**Background**
An electric car's traction battery is built from 48 identical lithium battery modules, stacked on long bolts inside a sealed, dry pack. The car maker needs this module. The pack supplies the bolts, distance pieces, links, fuse, contactors and cell protection. A faulty module is exchanged whole and never opened.

**Goals**
- 7.6 V nominal, at least 60 Ah.
- 66 A without end, 120 A through a quick charge, 240 A for ten seconds.
- At 66 A the case runs no more than 10 K above the pack's air.
- Cells stay lightly pressed when new and have room to swell by 8% of their thickness.
- Gas from a venting cell can leave the module.
- 1,200,000 modules a year. This is a mid-priced car, so cost matters at every step.

**Constraints**
- Bay: 305 x 225 mm in plan, open at the terminal end. Stacking pitch: 36 mm.
- Mass: 4.5 kg at most.
- Four M8 bolts pass through, with ISO 273 medium clearance: two 190 mm apart at the terminal end, two 156 mm apart at the other, 274 mm between the pairs. Each clamps with up to 15 kN. The pack's distance pieces, 16 mm across, are cut to suit the module.
- Two M6 female terminals face forwards, 84 mm apart and about 15 mm above the base, with an M4 female sensing point midway. Threads are at least 1.5 diameters deep, and contact faces stand at least 10 mm beyond the case.
- The M6 screws are tightened to 5.5 N m. A fitter may push or pull a power terminal with 150 N.
- Live metal may stand at 400 V to an earthed case: 3 mm clearance, 3.2 mm creepage.
- Shocks of 50 g; -25 to 60 °C.

# The design

**Four cells in a 36 mm pitch**

A lithium-ion cell gives 3.8 V, so 7.6 V means two in series. I choose a 33 Ah pouch cell, 254 x 216 x 6.9 mm, and put two in parallel at each step, which gives 66 Ah. Two cells of double capacity would save welds, but each tab would then carry the full 120 A. Through a tab of 48 x 0.3 mm that is 8.3 A/mm²; shared between two cells it is 4.2.

Laid flat, each cell takes 7.0 mm with its 0.1 mm adhesive film. Floor, lower insulating sheet, four layers and upper sheet come to 0.6 + 0.2 + 28.0 + 0.2 = 29.0 mm.

The bay leaves little beside a 216 mm cell. A lid screwed to a flange 10 mm wide would bring a 219.4 mm tray to about 239 mm, well over 225. Since nobody opens the module, I roll a double seam instead. It adds 1.8 mm a side, and the case measures 303 x 223 x 35 mm. Tray and lid are 0.6 mm aluminium 3003-H14. Steel of that gauge would add about 0.5 kg and use up the mass limit. At this volume both are press work: the tray is drawn in stages with 15 mm corners, then trimmed and pierced.

**Pressing the cells without crushing them**

Four cells that swell by 8% grow 2.2 mm. They can also arrive thin: 0.2 mm on each takes 0.8 mm off the stack. Under a rigid lid, a 1.5 mm foam pad squeezed to 1.0 mm would lose contact at the thin end and have no room at the thick end. So the lid carries a shallow dish that acts as a spring. It is pressed 5 mm deep and sits 3 mm deep once closed, so it follows the stack down. Its flat middle squeezes the pad by a third: 10 kPa x 123 x 102 mm gives about 125 N, or 3 kPa averaged over the cell's face. The dish lies 4.4 mm below the rim, so swelling stays inside the case height.

**Getting 15 kN past the cells**

If the bolts clamped plastic columns 20.6 mm across with a 9 mm bore, the stress would be 15,000 / 270 = 56 MPa for years at up to 60 °C. The plastic would creep and the bolts would go slack. Four steel sleeves carry the load instead, 16 mm across and 30.2 mm long. Their ends bear on 113 mm² of sheet, which makes 133 MPa against a yield of about 145. The lid's end bands are sunk to sit on the sleeves, 3.6 mm below the rim. At a 36 mm pitch the distance pieces are 4.6 mm thick and clear the seam.

The sleeves also align the stack. Each cell is staked to a front and a rear spacer of flame-retardant PBT-GF30, whose eyes grip the sleeves on small crush ribs. Each eye ends in a ring that nests in the eye above. The top ring's three small pips flatten under the lid, so a tall spacer cannot hold the lid off the steel. The pins only locate the cells. Shock goes through the adhesive to the floor: 3.16 kg at 50 g is about 1,550 N over 220 x 190 mm, or 0.04 MPa.

**Four cells the same way round**

Turning the upper pair over would put its minus tabs straight above the lower pair's plus tabs and make the series link very short. Both outputs would then leave on the same side, one above the other, and the brief wants them 84 mm apart. So all cells face the same way, and a link crosses from the upper minus tabs down to a middle busbar.

The paired tabs are cranked towards each other with a busbar between them, so one ultrasonic weld takes both tabs. The bars are 2 mm copper, stamped in a progressive die. The power busbar's upright is 22 mm wide and runs at 2.7 A/mm² at 120 A. The middle and link busbars are 18 mm wide and run at 3.3. At 240 A they reach 6.7 A/mm², which warms copper by about 0.2 K a second, or 2 K in the ten seconds. The power busbar is symmetrical, so turned over it serves the other pole.

**Terminals that take a spanner**

Threads in 2 mm copper would be far too short, so the power and middle busbars carry brazed square posts of CuCr1Zr, cold headed, drilled and tapped. The M6 thread is 12 mm deep and the M4 is 8 mm. A round post would leave the braze and the tab welds to resist 5.5 N m. The square one turns against a moulded collar, which also insulates it from the case. The collars fit tightly in a tab cover, and the cover's ends bear on a beam between the two front sleeves. Over the cover's 156 mm the torque becomes a couple of 35 N. Two 3 mm studs hold each collar to the beam. A 150 N pull puts 11 MPa on them, and a push goes straight into the beam's face.

The tray's windows stand 3.25 mm from the posts and 1 mm from the collars. Polyester sheets line floor and top, and extruded PET channels close the lining round the pouches' cut edges.

**Building it once, for good**

Posts are brazed to busbars and cells staked to spacers. Each pair is welded while it is still open above and below. The pairs are stacked with the beam between them, and the link is welded through the beam's window. Sleeves, collars, cover, upper sheet and side channels follow. The stack goes into the lined tray terminals first and is swung down onto the adhesive. Pad and lid come last, then the seam. Cells are bought; sheets, films and pad are die cut. The spacers, beam, collars and cover are injection moulded, and the beam and cover part so that neither needs a slide.

**Where it stands**

- Voltage and capacity: met, 7.6 V and 66 Ah against at least 60.
- Currents: to be tested. At 120 A the busbars run at 3.3 A/mm² at worst and the tabs at 4.2, but the welds and the 29 W of heat still need proving.
- Case 10 K above air at 66 A: missed in still air. At 2 milliohms the loss is 9 W. I estimate about 10 K with the case's faces free, but in the stack its neighbours cover the two large ones, so it runs hotter unless the pack moves air between the modules. A question for the buyer, to be answered before release: can the bay be opened at its rear too, and a fan in the pack blow about 1.5 litres a second from end to end through the 1 mm gap over each module's rim? That carries off 9 W with the air warming by 5 K, but the fan's pressure and the case's temperature have still to be worked out and tested. The model doesn't yet have the rear opening or the fan.
- Cell pressure: to be tested. The dish's force is an estimate, and about 3 kPa is all that such thin sheet gives.
- Swelling room: met, 2.2 mm needed and 4.4 mm to the rim. The lid will take some permanent set.
- Venting: three notches through the seam give a way out; to be tested.
- Bay and pitch: met, 303 x 223 x 35 mm in a bay of 305 x 225 mm at a 36 mm pitch.
- Mass: met. The pieces add up to 4.0 kg, and 4.5 kg is allowed.
- Bolts: holes met, 9 mm at the given centres. The 15 kN load is to be tested: 133 MPa is only 8% under the sheet's typical yield and above the 125 MPa that EN 485-2 guarantees, so sheet from the low end of its grade could set a little. Before release, either the sheet must be ordered with a guaranteed yield above 133 MPa, or the clamping force lost has to be worked out and shown to be harmless.
- Terminals: met, with threads two diameters deep and faces 11.5 mm beyond the seam, 84 mm apart and 14.85 mm up.
- Torque and 150 N: to be tested. The collar's corners are the weak spot, at an estimated 115 MPa with the tightest fit. The resin breaks at about 130 MPa at room temperature and at less when warm, so the collar needs thicker corners, still to be drawn.
- Insulation: met at nominal sizes, for 3 mm clearance and 3.2 mm creepage. The 3.25 mm from post to window is a straight line through the collar; round the collar's front end the way through air is at least 18 - 5.7 = 12.3 mm, the collar's length less what lies behind the tray's outer face, so a post slightly off centre still clears. From the busbars, the shortest creepage I find is 5.8 mm, round the sense collar's flange and through its joint with the cover.
- 50 g and -25 to 60 °C: to be tested. How far the 0.6 mm floor sags under the cells' 1,550 N has to be worked out first.
- Volume: every process suits 1,200,000 a year. Cost: not costed; that has to be done, step by step, before the design is released.

The seam also means that one bad cell scraps the whole module, which the exchange policy accepts.

design.py (build123d, millimetres) builds the pieces and their assembly, and ends with product, the parts list, where each made piece names the folder of its shop programs. Its other words: bodies: what moves as one, the first standing still; joins: how the copies of a body hold; order: each copy with the way it comes from, and how far; set: formed after fitting; part_of: the larger machine; yearly: how many are made in a year; spec: the ratings, loads, sizes and flows of such a product; turn: leaves its place by turning; tools: tool points with their payload.

FILE: design.py
"""Traction battery module: four pouch cells, two parallel pairs in series, in a seamed aluminium case."""
from math import atan, cos, degrees, radians, sin

from build123d import *


# Case; the front is the terminals' end, +x
LENGTH, WIDTH, HEIGHT, SHEET = 303, 223, 35, 0.6
TRAY_L, TRAY_W = LENGTH - 6 * SHEET, WIDTH - 6 * SHEET  # three of the seam's five layers lie outside the wall
CORNER_R, FOOT_R, LID_R, LID_SINK = 15, 4, 1.5, 3.6
HOOK, CURL_Z = 1, HEIGHT - 2.5 * SHEET  # overlap of the seam's hooks; where they start to curl
TRAY_HOOK = ((SHEET, -180), HOOK)
LID_HOOK = ((2 * SHEET, -180), HOOK, (SHEET, -180), HOOK)
CELL_X = -8.5  # middle of the cells, and of all that is pressed in over them
FIELD, FIELD_H, FIELD_RUN, FIELD_R = (234, 204, 6), 2.2, 4, 2  # outlines are length, width, corner radius
DISH = [((189, 150, 28), 0), ((156, 126, 24), 1.2), ((123, 102, 20), 3)]  # outlines, and their depths in the field
DISH_FREE = 2  # the dish is pressed so much deeper than it sits: about 120 N on new cells, all that the sheet springs back from
FLOOR_Z, BAND_Z = SHEET, HEIGHT - LID_SINK  # upper faces of floor and lid; in a stack the pack's distance pieces stand on the bands, over the sleeves
REAR_NOTCH, FRONT_NOTCH, NOTCH_Y, NOTCH_IN, NOTCH_R = 28, 25, 76, 6, 2
NOTCH_DOWN = 8  # depth in the tray's wall
NOTCHES = [(-LENGTH / 2, 0, REAR_NOTCH), (LENGTH / 2, -NOTCH_Y, FRONT_NOTCH), (LENGTH / 2, NOTCH_Y, FRONT_NOTCH)]
FRONT_X, FRONT_Y, REAR_X, REAR_Y = 136, 95, -138, 78
BOLTS = [(x, side * y) for x, y in ((FRONT_X, FRONT_Y), (REAR_X, REAR_Y)) for side in (-1, 1)]
BOLT_D = 9  # ISO 273 medium clearance for M8
DIMPLE_D, DIMPLE_H = 10, 0.15
SLEEVE_D, SLEEVE_L, SLEEVE_EDGE = 16, BAND_Z - SHEET - FLOOR_Z, 0.2  # the bolts' hard stop: 15 kN put 133 MPa on the sheet

# Cells and films
CELLS, CELL_T, SEAL_T, GLUE_T, FILM_T, PAD_T = 4, 6.9, 0.4, 0.1, 0.2, 1.5
POUCH, POCKET, CELL_FACE, POCKET_SLOPE = (254, 216, 16), (226, 198, 6), (220, 190, 5), 20
PITCH, STACK_Z, CELL_Z = CELL_T + GLUE_T, FLOOR_Z + FILM_T, GLUE_T + CELL_T / 2  # a layer is a cell on its adhesive film
LAYERS, TOP_Z = [STACK_Z + i * PITCH for i in range(CELLS)], STACK_Z + CELLS * PITCH
TAB_W, TAB_T, TAB_Y, TAB_ROOT, TAB_LAP, CRANK_R, CRANK = 48, 0.3, 42, 2, 15, 1.2, 45
FILM_SLOT = 18.8
STRIP_L, STRIP_X, STRIP_T, STRIP_LAP, STRIP_R = 260, -4.5, 0.5, 7, 2.9
STRIP_SIDE = CELLS * PITCH + FILM_T - 2 * STRIP_R

# Conductors
BAR_T, BAR_R, BAR_W, BAR_CORNER = 2, 2, 22, 1
LEG_L, LEG_W, BAR_REACH = 56, 18, 22.5  # the leg that the tabs lie on; from its back edge to the terminal's seat
HEEL = BAR_R + BAR_T  # outer radius of a bend
LINK_LEG, LINK_DROP, LINK_FOOT = TAB_Y + (LEG_L - BAR_W) / 2 - BAR_R, 2 * (PITCH - HEEL), BAR_W - HEEL  # the link's three flats
SEAT_X, TERMINAL_Z = 144, (STACK_Z + GLUE_T + TOP_Z) / 2
TERMINAL_L, TERMINAL_R = 19, 1
POWER_SQ, POWER_M, POWER_DRILL, POWER_DEEP = 14, 6, 5, 12  # ISO 261 M6 x 1
SENSE_SQ, SENSE_M, SENSE_DRILL, SENSE_DEEP = 10, 4, 3.3, 8  # ISO 261 M4 x 0.7
DRILL_PAST, THREAD_LEAD = 2.5, 0.3

# Mouldings
PLAY, DRAFT, WEB, RIB, ROOT_R, LEAD = 0.1, 1, 2.3, 2, 0.5, 0.5
CRUSH_R, CRUSH_L, CRUSH = 0.8, 2.5, 0.05  # crush ribs, short enough to give before their wall, and how far they stand into what they grip
EYE_D, EYE_BORE, RING_D, RING_H, SKIRT_GAP = 20.6, 16.3, 18.4, 2, 12  # each ring nests in the eye above
PIPS, PIP_D, PIP_H = 3, 0.8, 0.5  # a ring ends in pips, which the lid flattens until it seats on the sleeve
SHELF_Z, SHELF_W = CELL_Z - SEAL_T / 2, 14  # the shelf under a pouch's sealed end
WEB_Z, SHELF_X = SHELF_Z - WEB, POCKET[0] / 2 + 1 + SHELF_W / 2
PIN_HOLE, PIN_D, HEAD_D, HEAD_H = 4.6, 4, 7, 1.8
FRONT_PINS, REAR_PINS = (-90, 78), (-50, 50)  # the front pair is uneven, so that no cell goes on reversed
LEDGE_L, LEDGE_PITCH, CATCH_PLAY, LINK_PLAY = 5, 52, 0.5, 0.5
SUPPORT, SUPPORT_H, WALL_L, CATCH_L = (35, 214, 6), 10, 134, 3.5
STUD_D, STUD_HEAD_D, STUD_HEAD_H, STUD_PITCH = 3, 5, 1.6, 32.5
COLLAR_L, COLLAR_WAIST, COLLAR_R, COLLAR_DRAFT, FLANGE_T, FLANGE_L, FLANGE_LIP = 18, 6.5, 2, 0.55, 1.5, 41.5, 0.8
COLLAR_IN, COLLAR_OUT, WINDOW_OUT, WINDOW_R = 0.2, 2.25, 3.25, 3  # bore, outside and the tray's window, from the terminal's sides
COVER_L, COVER_H, COVER_D, COVER_FACE, COVER_WALL, COVER_R, COVER_EDGE, COVER_DRAFT = 156, 27.8, 19, 2, 1.6, 4, 2.5, 3
COLLAR_SEAT = FLANGE_T + CATCH_PLAY + COVER_FACE
MOUTH_X = SEAT_X + COLLAR_SEAT - COVER_D  # latched; it can go on further by CATCH_PLAY
ARM_W, ARM_L, SLIT, BARB, BARB_L, BARB_LAND, TIP_IN = 5, 16, 2.5, 0.9, 4, 0.6, 0.3
PORTS = [(-TAB_Y, POWER_SQ), (0, SENSE_SQ), (TAB_Y, POWER_SQ)]  # minus, middle, plus


def strip(start, moves, thickness):
    """Section of bent sheet. Its middle line starts along +x; a move is a length, or a radius and an angle."""
    with BuildSketch() as section:
        with BuildLine():
            at, way = Vector(start), Vector(1, 0)
            for move in moves:
                edge = JernArc(at, way, *move) if isinstance(move, tuple) else Line(at, at + way * move)
                at, way = edge @ 1, edge % 1
        trace(line_width=thickness)
    return section.sketch


def plan(inset):
    """The tray's outline, set in from its wall."""
    with BuildSketch() as outline:
        RectangleRounded(TRAY_L - 2 * inset, TRAY_W - 2 * inset, CORNER_R - inset)
    return outline.sketch


def square(size, out=0, radius=TERMINAL_R):
    """A terminal's outline, or one that lies so far outside it."""
    with BuildSketch() as outline:
        RectangleRounded(size + 2 * out, size + 2 * out, radius)
    return outline.sketch


def pan(form, z, radius, hook):
    """Sheet that follows the top of form, turns up all round at height z, and ends in its half of the seam."""
    bend = radius - SHEET / 2
    with BuildPart() as sheet:
        add(form)
        add(form.moved(Pos(Z=-SHEET)), mode=Mode.SUBTRACT)
        with BuildSketch(Plane.XZ):
            add(strip((form.bounding_box().max.X, z - SHEET / 2), [(bend, 90), CURL_Z - z + SHEET - radius, *hook], SHEET))
        sweep(path=plan(0).wire())
    return sheet.part


def drawn_tray(hook):
    with BuildPart() as form:
        extrude(plan(FOOT_R).moved(Pos(Z=FLOOR_Z)), amount=-HEIGHT)
        with Locations([(x, y, FLOOR_Z + DIMPLE_H / 2) for x, y in BOLTS]):
            Cone(DIMPLE_D / 2, BOLT_D / 2, DIMPLE_H)  # these centre the sleeves
    return pan(form.part, FLOOR_Z, FOOT_R, hook)


def make_tray(hook=TRAY_HOOK):
    with BuildPart() as tray:
        add(drawn_tray(hook))
        with Locations(BOLTS):
            Hole(BOLT_D / 2)
        for x, y, width in NOTCHES:
            with BuildSketch(Plane.YZ.offset(x)), Locations((y, HEIGHT)):
                RectangleRounded(width, 2 * NOTCH_DOWN, NOTCH_R)
        extrude(amount=NOTCH_IN, both=True, mode=Mode.SUBTRACT)
        with BuildSketch(Plane.YZ.offset(TRAY_L / 2)):  # windows for the terminals
            for y, size in PORTS:
                with Locations((y, TERMINAL_Z)):
                    add(square(size, WINDOW_OUT, WINDOW_R))
        extrude(amount=-SHEET, mode=Mode.SUBTRACT)
    return tray.part


def drawn_lid(hook, free=0):
    with BuildPart() as form:
        extrude(plan(LID_R + SHEET).moved(Pos(Z=BAND_Z)), amount=-HEIGHT)
        with BuildSketch(Pos(CELL_X, 0, BAND_Z)):
            RectangleRounded(*FIELD)
        extrude(amount=FIELD_H, taper=degrees(atan(FIELD_RUN / FIELD_H)))
        foot, *_, top = form.edges(Select.LAST).group_by(Axis.Z)
        fillet(foot + top, FIELD_R)
        for outline, depth in DISH:  # the shallow spring that bears on the cells
            with BuildSketch(Pos(CELL_X, 0, BAND_Z + FIELD_H - depth * (1 + free / DISH[-1][1]))):
                RectangleRounded(*outline)
        loft(mode=Mode.SUBTRACT)
        with Locations([(x, y, BAND_Z - DIMPLE_H / 2) for x, y in BOLTS]):
            Cone(BOLT_D / 2, DIMPLE_D / 2, DIMPLE_H, mode=Mode.SUBTRACT)
    return pan(form.part, BAND_Z, LID_R, hook)


def make_lid(hook=LID_HOOK, free=0):
    with BuildPart() as lid:
        add(drawn_lid(hook, free))
        with BuildSketch():
            with Locations(BOLTS):
                Circle(BOLT_D / 2)
            for x, y, width in NOTCHES:
                with Locations((x, y)):
                    RectangleRounded(2 * NOTCH_IN, width, NOTCH_R)
        extrude(amount=2 * HEIGHT, mode=Mode.SUBTRACT)
    return lid.part


def make_sleeve():
    with BuildPart() as sleeve:
        Cylinder(SLEEVE_D / 2, SLEEVE_L)
        chamfer(sleeve.edges().filter_by(GeomType.CIRCLE), SLEEVE_EDGE)
        with Locations(sleeve.faces().filter_by(Axis.Z)):
            CounterSinkHole(BOLT_D / 2, DIMPLE_D / 2, counter_sink_angle=2 * degrees(atan((DIMPLE_D - BOLT_D) / 2 / DIMPLE_H)))
    return sleeve.part


def make_cell(way):
    """Bought pouch cell, plus tab at +y, its tabs cranked up (1) or down (-1) onto the busbars."""
    rise = (PITCH - BAR_T - TAB_T) / 2
    slant = (rise - 2 * CRANK_R * (1 - cos(radians(CRANK)))) / sin(radians(CRANK))
    with BuildPart() as cell:
        with BuildSketch():
            RectangleRounded(*POCKET)
        extrude(amount=CELL_T / 2, both=True, taper=POCKET_SLOPE)
        with BuildSketch():
            RectangleRounded(*POUCH)
            with Locations([(SHELF_X, y) for y in FRONT_PINS] + [(-SHELF_X, y) for y in REAR_PINS]):
                Circle(PIN_HOLE / 2, mode=Mode.SUBTRACT)
            with Locations((REAR_X - CELL_X, 0)), GridLocations(0, 2 * REAR_Y, 1, 2):
                Circle(EYE_D / 2 + LEAD, mode=Mode.SUBTRACT)
        extrude(amount=SEAL_T / 2, both=True)
        with BuildSketch(Plane.XZ.offset(TAB_Y), Plane.XZ.offset(-TAB_Y)):
            add(strip((POUCH[0] / 2, 0), [TAB_ROOT, (CRANK_R, way * CRANK), slant, (CRANK_R, -way * CRANK), TAB_LAP], TAB_T))
        extrude(amount=TAB_W / 2, both=True)
    return cell.part


def crush_rib():
    """A round rib along z, its crown just past x = 0 and its top tapered as a lead-in."""
    with BuildPart() as rib:
        with BuildSketch(), Locations((CRUSH_R - CRUSH, 0)):
            Circle(CRUSH_R)
        extrude(amount=CRUSH_L)
        chamfer(rib.edges().sort_by(Axis.Z)[-1], LEAD)
    return rib.part


def stake(diameter, grip, head_d, head_h, staked):
    """A pin as it is staked, or as it is moulded."""
    with BuildPart() as pin:
        with BuildSketch():
            Circle(diameter / 2)
        extrude(amount=grip if staked else grip + head_h * (head_d / diameter) ** 2)
        if staked:
            with Locations((0, 0, grip + head_h / 2)):
                Cylinder(head_d / 2, head_h)
    return pin.part


def spacer(web, eye_y, pins, staked):
    """A web with two eyes that grip the sleeves, and pins that are staked over the pouch's sealed end."""
    rib, pin = crush_rib(), stake(PIN_D, SEAL_T, HEAD_D, HEAD_H, staked)
    with BuildPart() as body:
        extrude(web.moved(Pos(Z=WEB_Z)), amount=WEB)
        with BuildSketch(Plane.XY.offset(SHELF_Z)) as eyes, GridLocations(0, 2 * eye_y, 1, 2):
            Circle(EYE_D / 2)
        extrude(amount=PITCH - SHELF_Z, taper=DRAFT)
        extrude(eyes.sketch, amount=-SHELF_Z)
        with GridLocations(0, 2 * eye_y, 1, 2):
            Cylinder(RING_D / 2 + 1.5 * PLAY, 2 * RING_H, mode=Mode.SUBTRACT)
            with Locations((0, 0, PITCH + (RING_H - PIP_H) / 2)):
                Cylinder(RING_D / 2, RING_H - PIP_H)
            with Locations((0, 0, PITCH + RING_H - PIP_H / 2)), PolarLocations((RING_D - PIP_D) / 2 - PLAY, PIPS):
                Cylinder(PIP_D / 2, PIP_H)
        with BuildSketch(Plane.XY.offset(RING_H)), GridLocations(0, 2 * eye_y, 1, 2):
            Circle(EYE_BORE / 2)
        extrude(amount=PITCH, taper=-DRAFT, mode=Mode.SUBTRACT)
        with Locations((0, 0, RING_H)), GridLocations(0, 2 * eye_y, 1, 2), PolarLocations(SLEEVE_D / 2, 4, 45):
            add(rib)
        with Locations((0, 0, SHELF_Z)), Locations(pins):
            add(pin)
    return body.part


def make_front_spacer(staked=True):
    """Carries a cell's tab end. Its ledges and the spacer above grip the busbars' back edges, or the support."""
    shelf = CELL_X + SHELF_X - FRONT_X
    ledges = [(shelf + (SHELF_W + LEDGE_L) / 2, side * TAB_Y + end * LEDGE_PITCH / 2) for side in (-1, 1) for end in (-1, 1)]
    with BuildSketch() as web:
        with Locations((shelf, 0)):
            RectangleRounded(SHELF_W, 2 * FRONT_Y + EYE_D + RIB, RIB)
            with GridLocations(0, 2 * FRONT_Y, 1, 2):
                Rectangle(-shelf, EYE_D - 2 * RIB, align=(Align.MIN, Align.CENTER))
        with Locations(ledges):
            Rectangle(LEDGE_L, RIB)
    with BuildPart() as front:
        add(spacer(web.sketch, FRONT_Y, [(shelf, y) for y in FRONT_PINS], staked))
        with BuildSketch(Plane.XY.offset(SHELF_Z)), Locations(ledges):
            Rectangle(LEDGE_L, RIB)
        extrude(amount=PITCH - WEB - BAR_T, taper=DRAFT)
    return front.part


def make_rear_spacer(staked=True):
    """Carries a cell's other end."""
    shelf = CELL_X - SHELF_X - REAR_X
    with BuildSketch() as web:
        with Locations((shelf, 0)):
            RectangleRounded(SHELF_W, 2 * REAR_Y + EYE_D + 2 * RIB, RIB)
        Rectangle(SHELF_W / 2, 2 * REAR_Y)
    with BuildPart() as rear:
        add(spacer(web.sketch, REAR_Y, [(shelf, y) for y in REAR_PINS], staked))
        with BuildSketch(Plane.XY.offset(SHELF_Z)):  # a rib between the eyes
            SlotOverall(2 * REAR_Y - EYE_D - 2 * RIB, RIB, rotation=90)
        extrude(amount=PITCH - SHELF_Z, taper=DRAFT)
        fillet(rear.edges(Select.LAST).group_by(Axis.Z)[0], ROOT_R)
        with Locations((-EYE_D / 2, 0)), GridLocations(0, 2 * REAR_Y, 1, 2):  # room for the tray's foot radius
            Box(EYE_D, SKIRT_GAP, 2 * RING_H, mode=Mode.SUBTRACT)
    return rear.part


def make_busbar_support(staked=True):
    """A beam between the pairs, from one front sleeve to the other. The collars are staked to its face, at x = 0."""
    face, eye_h = SEAT_X - BAR_T, PITCH - WEB - BAR_T / 2
    eyes = [(FRONT_X - face, side * FRONT_Y) for side in (-1, 1)]
    rib, stud = crush_rib(), stake(STUD_D, RIB / 2 + BAR_T, STUD_HEAD_D, STUD_HEAD_H, staked)
    with BuildPart() as support:
        with BuildSketch():
            RectangleRounded(*SUPPORT, align=(Align.MAX, Align.CENTER))
            with Locations(eyes):
                Circle(EYE_D / 2 + RIB)
            with Locations((BAR_T - BAR_REACH + LEG_W / 2, 0)):  # a window for the link and its welder
                RectangleRounded(LEG_W + 2 * LINK_PLAY, BAR_W + 2 * RIB, RIB / 2, mode=Mode.SUBTRACT)
        extrude(amount=BAR_T / 2, both=True)
        with BuildSketch(Plane.XY.offset(-BAR_T / 2)), Locations(eyes):
            Circle(EYE_D / 2 + RIB)
        extrude(amount=BAR_T / 2 - eye_h, taper=DRAFT)
        with BuildSketch(), Locations(eyes):
            Circle(EYE_D / 2 + 1.5 * PLAY)
        extrude(amount=eye_h, both=True, taper=-DRAFT, mode=Mode.SUBTRACT)
        with Locations(eyes), PolarLocations((EYE_D - CRUSH) / 2, 8), Locations(Rot(X=180)):  # on the drafted part of a spacer's eye
            add(rib)
        with BuildSketch(Plane.XY.offset(BAR_T / 2), Plane.XY.rotated((180, 0, 0)).offset(BAR_T / 2)):
            Rectangle(RIB, WALL_L, align=(Align.MAX, Align.CENTER))  # the wall behind the busbars
            with Locations((MOUTH_X - face + RIB / 2, 0)), GridLocations(0, COVER_L + 4 * PLAY + CATCH_L, 1, 2):
                Rectangle(RIB, CATCH_L)  # catches for the cover
        extrude(amount=(SUPPORT_H - BAR_T) / 2, taper=DRAFT)
        low, *_, high = support.edges().filter_by(Axis.Y).group_by(Axis.Z)
        chamfer([edges.sort_by(Axis.X)[-1] for edges in (low, high)], LEAD)
        with Locations(Plane.YZ.offset(-RIB / 2)), Locations([(y, 0) for y, _ in PORTS]), GridLocations(STUD_PITCH, 0, 2, 1):
            add(stud)
    return support.part


def terminal_bar(leg_from, leg_to):
    """A flat leg between a pair's tabs, bent up to the terminal's seat at x = 0."""
    with BuildPart() as bar:
        with BuildSketch(Plane.XY.offset(-PITCH)) as leg:
            with Locations((-BAR_REACH, leg_from)):
                Rectangle(LEG_W, leg_to - leg_from, align=Align.MIN)
            with Locations((-BAR_REACH, -BAR_W / 2)):
                Rectangle(BAR_REACH - HEEL, BAR_W, align=Align.MIN)
            fillet(leg.vertices().filter_by(lambda v: v.X < -LEG_W or abs(v.Y) > BAR_W), BAR_CORNER)
        extrude(amount=BAR_T / 2, both=True)
        with BuildSketch(Plane.XZ):
            add(strip((-HEEL, -PITCH), [(BAR_R + BAR_T / 2, 90), PITCH + POWER_SQ / 2 - BAR_R - BAR_T / 2], BAR_T))
        extrude(amount=BAR_W / 2, both=True)
        fillet(bar.edges().filter_by(Axis.X).group_by(Axis.Z)[-1], BAR_CORNER)
    return bar.part


def make_power_busbar():
    """Minus as drawn; turned over, it is plus."""
    return terminal_bar(-LEG_L / 2, LEG_L / 2)


def make_middle_busbar():
    """From the lower pair's plus to the sense terminal."""
    return terminal_bar(-BAR_W / 2, TAB_Y + LEG_L / 2)


def make_link_busbar():
    """From the upper pair's minus down onto the middle busbar, between the tabs, where the lap is open above and below."""
    bend = BAR_R + BAR_T / 2
    with BuildPart() as link:
        with BuildSketch(Plane.YZ):
            add(strip((-LEG_L / 2, 0), [LINK_LEG, (bend, -90), LINK_DROP, (bend, 90), LINK_FOOT], BAR_T))
        extrude(amount=LEG_W / 2, both=True)
        first, *_, last = link.edges().filter_by(Axis.Z).group_by(Axis.Y)
        fillet(first + last, BAR_CORNER)
    return link.part


def terminal(size, thread, drill, deep):
    """A square post with a blind thread."""
    with BuildPart() as post:
        extrude(square(size), amount=TERMINAL_L)
        with Locations((0, 0, TERMINAL_L)):
            Hole(drill / 2, deep + DRILL_PAST)
            CounterSinkHole(thread / 2, thread / 2 + THREAD_LEAD, deep, 90)
    return post.part


def make_power_terminal():
    return terminal(POWER_SQ, POWER_M, POWER_DRILL, POWER_DEEP)


def make_sense_terminal():
    return terminal(SENSE_SQ, SENSE_M, SENSE_DRILL, SENSE_DEEP)


def collar_body(size):
    across = size + 2 * (COLLAR_OUT + FLANGE_LIP)
    with BuildPart() as body:
        extrude(square(size, COLLAR_OUT, COLLAR_R), amount=COLLAR_SEAT)
        extrude(body.faces().sort_by(Axis.Z)[-1], amount=COLLAR_L - COLLAR_SEAT, taper=DRAFT)
        chamfer(body.edges().group_by(Axis.Z)[-1], LEAD)
        with BuildSketch():
            Rectangle(BAR_W + 2 * RIB, across)
        extrude(amount=FLANGE_T)
        shoulder = body.faces().filter_by(Axis.Z).sort_by(Axis.Z)[1]
        fillet(shoulder.inner_wires()[0].edges(), ROOT_R)
        with BuildSketch():  # an ear each side of the busbar
            RectangleRounded(FLANGE_L, across, COLLAR_R)
            Rectangle(BAR_W + 4 * PLAY, across, mode=Mode.SUBTRACT)
            with GridLocations(STUD_PITCH, 0, 2, 1):
                Circle(STUD_D / 2 + 1.5 * PLAY, mode=Mode.SUBTRACT)
        extrude(amount=-BAR_T)
    return body.part


def collar_bore(size):
    """The bore's two parts, below and above its waist."""
    with BuildPart() as lower:
        extrude(square(size, COLLAR_IN, TERMINAL_R + COLLAR_IN), amount=COLLAR_WAIST, taper=COLLAR_DRAFT)
    with BuildPart() as upper:
        extrude(lower.faces().sort_by(Axis.Z)[-1], amount=COLLAR_L - COLLAR_WAIST, taper=-COLLAR_DRAFT)
    return lower.part, upper.part


def make_collar(size):
    """Insulates a terminal from the case, grips it by crush ribs at its waist and clamps its busbar to the support."""
    rib = crush_rib()
    with BuildPart() as collar:
        add(collar_body(size))
        add(collar_bore(size), mode=Mode.SUBTRACT)
        with Locations(Pos(Z=COLLAR_WAIST) * Rot(X=180)), PolarLocations(size / 2, 4), GridLocations(0, size - 2 * (TERMINAL_R + CRUSH_R), 1, 2):
            add(rib)
    return collar.part


def cover_body(inset=0, depth=COVER_D):
    with BuildPart() as body:
        with BuildSketch():
            RectangleRounded(COVER_L - 2 * inset, COVER_H - 2 * inset, COVER_R - inset)
        extrude(amount=depth, taper=COVER_DRAFT)
        fillet(body.edges().group_by(Axis.Z)[-1], COVER_EDGE - inset)
    return body.part


def make_tab_cover():
    """A hood over the welds, its mouth at z = 0. Tight on the collars, it leads their torque to the support's ends."""
    end = COVER_L / 2
    with BuildPart() as cover:
        add(cover_body())
        add(cover_body(COVER_WALL, COVER_D - COVER_FACE), mode=Mode.SUBTRACT)
        with BuildSketch():
            for y, size in PORTS:
                with Locations((y, 0)):
                    add(square(size, COLLAR_OUT - CRUSH / 2, COLLAR_R))
        extrude(amount=COVER_D, mode=Mode.SUBTRACT)
        chamfer(cover.edges(Select.LAST).group_by(Axis.Z)[0], ROOT_R)
        with BuildSketch(), GridLocations(COVER_L, ARM_W + SLIT, 2, 3):  # two snap arms at each end, astride the support
            Rectangle(4 * COVER_WALL, SLIT)
        extrude(amount=ARM_L, taper=DRAFT, mode=Mode.SUBTRACT)
        with BuildSketch(*[Plane.XZ.offset(side * (ARM_W + SLIT) / 2) for side in (-1, 1)]):
            Polygon((end - COVER_WALL, 0), (end - COVER_WALL + TIP_IN, -BARB_L), (end - TIP_IN, -BARB_L),
                    (end + BARB, -BARB_LAND), (end + BARB, 0), align=None)
            mirror(about=Plane.YZ)
        extrude(amount=ARM_W / 2, both=True)
    return cover.part


def make_insulating_sheet():
    """Under or over the stack, with slots round the sleeves that open away from the pouches."""
    with BuildPart() as sheet:
        with BuildSketch():
            add(plan(FOOT_R))
            for x, y in BOLTS:
                SlotCenterPoint((1.5 * x, 1.5 * y if x > 0 else 0.5 * y), (x, y), FILM_SLOT, mode=Mode.SUBTRACT)
        extrude(amount=FILM_T)
    return sheet.part


def make_side_strip():
    """A channel round the pouches' cut edges, which laps both insulating sheets."""
    with BuildPart() as channel:
        with BuildSketch(Plane.YZ):
            add(strip((-STRIP_LAP, STRIP_T / 2), [STRIP_LAP, (STRIP_R, 90), STRIP_SIDE, (STRIP_R, 90), STRIP_LAP], STRIP_T))
        extrude(amount=STRIP_L / 2, both=True)
    return channel.part


def flat_sheet(outline, thickness):
    with BuildPart() as sheet:
        with BuildSketch():
            RectangleRounded(*outline)
        extrude(amount=thickness)
    return sheet.part


def make_adhesive_film():
    return flat_sheet(CELL_FACE, GLUE_T)  # coated on both faces; the lowest fixes the stack to the floor


def make_pressure_pad():
    return flat_sheet(DISH[1][0], PAD_T)  # drawn free: the dish squeezes it by a third, and rises as the cells swell


if __name__ == "__main__":
    sleeve, front, rear = make_sleeve(), make_front_spacer(), make_rear_spacer()
    film, channel, glue = make_insulating_sheet(), make_side_strip(), make_adhesive_film()
    lower, upper, bar, post, collar = make_cell(1), make_cell(-1), make_power_busbar(), make_power_terminal(), make_collar(POWER_SQ)
    minus, middle, plus = [Location((SEAT_X, y, TERMINAL_Z)) for y, _ in PORTS]
    outward = Plane.YZ.location
    assembly = Compound(children=[
        Location() * make_tray(),  # Tray-1
        Location() * make_lid(),  # Lid-1
        *[Location((x, y, FLOOR_Z + SLEEVE_L / 2)) * sleeve for x, y in BOLTS],  # Sleeve
        Location((CELL_X, 0, TOP_Z + FILM_T)) * make_pressure_pad(),  # Pressure pad-1
        *[Location((0, 0, z)) * film for z in (FLOOR_Z, TOP_Z)],  # Insulating sheet
        *[Location((STRIP_X, 0, STACK_Z), turn) * Pos(Y=TRAY_W / 2 - FOOT_R) * channel for turn in (0, 180)],  # Side strip
        *[Location((CELL_X, 0, z + CELL_Z)) * lower for z in LAYERS[::2]],  # Lower cell
        *[Location((CELL_X, 0, z + CELL_Z)) * upper for z in LAYERS[1::2]],  # Upper cell
        *[Location((CELL_X, 0, z)) * glue for z in LAYERS],  # Adhesive film
        *[Location((FRONT_X, 0, z)) * front for z in LAYERS],  # Front spacer
        *[Location((REAR_X, 0, z)) * rear for z in LAYERS],  # Rear spacer
        middle * Pos(X=-BAR_T) * make_busbar_support(),  # Busbar support-1
        minus * bar,  # Power busbar-1
        plus * Rot(X=180) * bar,  # Power busbar-2
        middle * make_middle_busbar(),  # Middle busbar-1
        minus * Pos(LEG_W / 2 - BAR_REACH, 0, PITCH) * make_link_busbar(),  # Link busbar-1
        *[seat * outward * post for seat in (minus, plus)],  # Power terminal
        middle * outward * make_sense_terminal(),  # Sense terminal-1
        minus * outward * collar,  # Minus collar-1
        plus * outward * collar,  # Plus collar-1
        middle * outward * make_collar(SENSE_SQ),  # Sense collar-1
        Location((MOUTH_X, 0, TERMINAL_Z)) * outward * make_tab_cover(),  # Tab cover-1
    ])

UP, DOWN, OUT = [0, 0, 1], [0, 0, -1], [1, 0, 0]
CASE, COPPER, HARD_COPPER, RESIN, FILM = "aluminium 3003-H14", "copper ETP", "copper CuCr1Zr", "PBT-GF30 V0", "polyester film"
STACK = {1: "Lower cell-1", 2: "Upper cell-1", 3: "Lower cell-2", 4: "Upper cell-2"}  # each parallel pair has a lower and an upper cell
POLES = {  # busbar, terminal and collar
    "minus": ("Power busbar-1", "Power terminal-1", "Minus collar-1"),
    "middle": ("Middle busbar-1", "Sense terminal-1", "Sense collar-1"),
    "plus": ("Power busbar-2", "Power terminal-2", "Plus collar-1"),
}
PAIRS = {1: ("Power busbar-1", "Middle busbar-1"), 3: ("Link busbar-1", "Power busbar-2")}  # a pair's lower layer: its minus and plus busbar

product = {
    "name": "Electric car lithium battery module, 7.6 V 66 Ah",
    "yearly": 1200000,
    "part_of": "electric car traction battery pack",  # sealed and dry; it has the bolts, distance pieces, fuse, contactors, thermistors and cell protection
    "pieces": {
        "Tray": {"folder": "tray", "material": CASE, "finish": "aluminium", "set": True},
        "Lid": {"folder": "lid", "material": CASE, "finish": "aluminium", "set": True},
        "Sleeve": {"folder": "sleeve", "material": "cold-heading steel C10C", "finish": "zinc steel"},
        "Pressure pad": {"folder": "pressure_pad", "material": "foam", "finish": "black foam"},  # soft flame-retardant polyurethane, 10 kPa as squeezed
        "Insulating sheet": {"folder": "insulating_sheet", "material": FILM, "finish": "#e8e4d8 plastic"},
        "Side strip": {"folder": "side_strip", "material": "PET", "finish": "#e8e4d8 plastic"},
        "Adhesive film": {"folder": "adhesive_film", "material": FILM, "finish": "#c9b060 plastic"},  # with acrylic adhesive on both faces
        "Lower cell": {"bought": "lithium-ion pouch cell 3.8 V 33 Ah, 254 x 216 x 6.9, tabs cranked up", "finish": "aluminium", "grams": 790},
        "Upper cell": {"bought": "lithium-ion pouch cell 3.8 V 33 Ah, 254 x 216 x 6.9, tabs cranked down", "finish": "aluminium", "grams": 790},  # the same cell
        "Front spacer": {"folder": "front_spacer", "material": RESIN, "finish": "#deded6 plastic", "set": True},
        "Rear spacer": {"folder": "rear_spacer", "material": RESIN, "finish": "#deded6 plastic", "set": True},
        "Busbar support": {"folder": "busbar_support", "material": RESIN, "finish": "#deded6 plastic", "set": True},
        "Power busbar": {"folder": "power_busbar", "material": COPPER, "finish": "copper"},
        "Middle busbar": {"folder": "middle_busbar", "material": COPPER, "finish": "copper"},
        "Link busbar": {"folder": "link_busbar", "material": COPPER, "finish": "copper"},
        "Power terminal": {"folder": "power_terminal", "material": HARD_COPPER, "finish": "copper",
                           "threads": [{"male": False, "d": POWER_M, "pitch": 1, "from": [0, 0, TERMINAL_L], "to": [0, 0, TERMINAL_L - POWER_DEEP]}]},
        "Sense terminal": {"folder": "sense_terminal", "material": HARD_COPPER, "finish": "copper",
                           "threads": [{"male": False, "d": SENSE_M, "pitch": 0.7, "from": [0, 0, TERMINAL_L], "to": [0, 0, TERMINAL_L - SENSE_DEEP]}]},
        "Minus collar": {"folder": "power_collar", "material": RESIN, "finish": "black plastic"},
        "Plus collar": {"folder": "power_collar", "material": RESIN, "finish": "#c0281e plastic"},
        "Sense collar": {"folder": "sense_collar", "material": RESIN, "finish": "white plastic"},
        "Tab cover": {"folder": "tab_cover", "material": RESIN, "finish": "black plastic"},
    },
    "bodies": {"module": ["Tray-1"]},
    "joins": [
        ["Lid-1", "Tray-1", "crimp"],  # a rolled double seam, open at the three notches
        ["Insulating sheet-1", "Tray-1", "glue"],  # sheets, pad and the strips' upper laps are self-adhesive
        *[["Insulating sheet-2", stuck, "glue"] for stuck in (STACK[4], "Side strip-1", "Side strip-2", "Pressure pad-1")],
        ["Pressure pad-1", "Lid-1", "glue"],
        *[[f"Adhesive film-{n}", face, "glue"] for n, cell in STACK.items() for face in (cell, STACK.get(n - 1, "Insulating sheet-1"))],
        *[[f"{end} spacer-{n}", cell, "stake"] for n, cell in STACK.items() for end in ("Front", "Rear")],
        *[[f"Sleeve-{k}", f"{end} spacer-{n}", "press"] for k, end in enumerate(("Front", "Front", "Rear", "Rear"), 1) for n in STACK],
        *[[post, bar, "solder"] for bar, post, _ in POLES.values()],  # resistance brazed at the foot, in a jig that squares it
        *[[STACK[n + k], bar, "weld"] for n, bars in PAIRS.items() for bar in bars for k in (0, 1)],  # ultrasonic, nothing melts
        ["Link busbar-1", "Middle busbar-1", "weld"],  # ultrasonic too; the only weld made on the whole stack
        ["Busbar support-1", "Front spacer-2", "press"],
        *[[collar, gripped, "press"] for _, post, collar in POLES.values() for gripped in (post, "Tab cover-1")],
        *[["Busbar support-1", collar, "stake"] for *_, collar in POLES.values()],
        ["Tab cover-1", "Busbar support-1", "snap"],
    ],
    "order": [
        *[{"group": pole, "steps": [{"put": [bar]}, {"put": [post], "from": OUT, "travel": 10}]} for pole, (bar, post, _) in POLES.items()],
        *[{"group": f"layer {n}", "steps": [{"put": [cell]}, {"put": [f"Front spacer-{n}", f"Rear spacer-{n}"], "from": DOWN, "travel": 20}]}
          for n, cell in STACK.items()],
        *[{"group": pair, "steps": [  # the busbars are laid on the lower tabs; the pair is welded while it is open above and below
            {"put": [f"@layer {n}"]},
            *[{"put": [piece], "from": UP, "travel": 30} for piece in (*bars, f"Adhesive film-{n + 1}", f"@layer {n + 1}")]]}
          for pair, n, bars in (("lower pair", 1, ("@minus", "@middle")), ("upper pair", 3, ("Link busbar-1", "@plus")))],
        {"group": "stack", "steps": [
            {"put": ["@lower pair"]},  # on jig pins through the eyes
            *[{"put": [piece], "from": UP, "travel": 30} for piece in ("Busbar support-1", "Adhesive film-3", "@upper pair")],
            {"put": [f"Sleeve-{n + 1}" for n in range(len(BOLTS))], "from": UP, "travel": 45},  # they follow the jig pins down
            {"put": [collar for *_, collar in POLES.values()], "from": OUT, "travel": 25},
            {"put": ["Tab cover-1"], "from": OUT, "travel": 45},
            {"put": ["Insulating sheet-2"], "from": UP, "travel": 20},  # a dry face for the suction gripper
            *[{"put": [f"Side strip-{n}"], "from": [0, side, 0], "travel": 20} for n, side in ((1, 1), (2, -1))]]},
        {"put": ["Tray-1"]},
        {"put": ["Insulating sheet-1"], "from": UP, "travel": 45},
        {"put": ["Adhesive film-1"], "from": UP, "travel": 45},
        {"put": ["@stack"], "turn": {"at": [MOUTH_X + COVER_D, 0, HEIGHT / 2], "axis": [0, 1, 0], "angle": 8},  # terminals first, then swung down
         "path": [[-16, 0, 2.2], [0, 0, 60]]},
        {"put": ["Pressure pad-1"], "from": UP, "travel": 20},
        {"put": ["Lid-1"], "from": UP, "travel": 20},
    ],
    "spec": {
        "size": [LENGTH / 2 + SEAT_X + TERMINAL_L, WIDTH, HEIGHT], "grams": 4000,
        "volts": 7.6, "amps": 120, "watts_lost": 29,  # a quick charge, the most that lasts; 240 A for ten seconds
        "ka": 4, "cooling": "AN", "use": "vehicle", "celsius": [-25, 60],
        "mates": [["Power terminal-1", "M6"], ["Power terminal-2", "M6"], ["Sense terminal-1", "M4"],
                  ["Tray-1", f"holes {2 * FRONT_Y}"], ["Tray-1", f"holes {2 * REAR_Y}"]],  # a pair for M8 bolts at each end
        "loads": [{"on": f"Power terminal-{n}", "newtons": 150, "way": [way, 0, 0]} for n in (1, 2) for way in (-1, 1)],  # a fitter's push or pull
        "swap": {"pull": UP, "grip": "Tray-1", "release": "four M8 nuts", "live": False, "tools": True},  # the pack's nuts, with its service plug pulled; the terminals keep their 7.6 V
    },
}
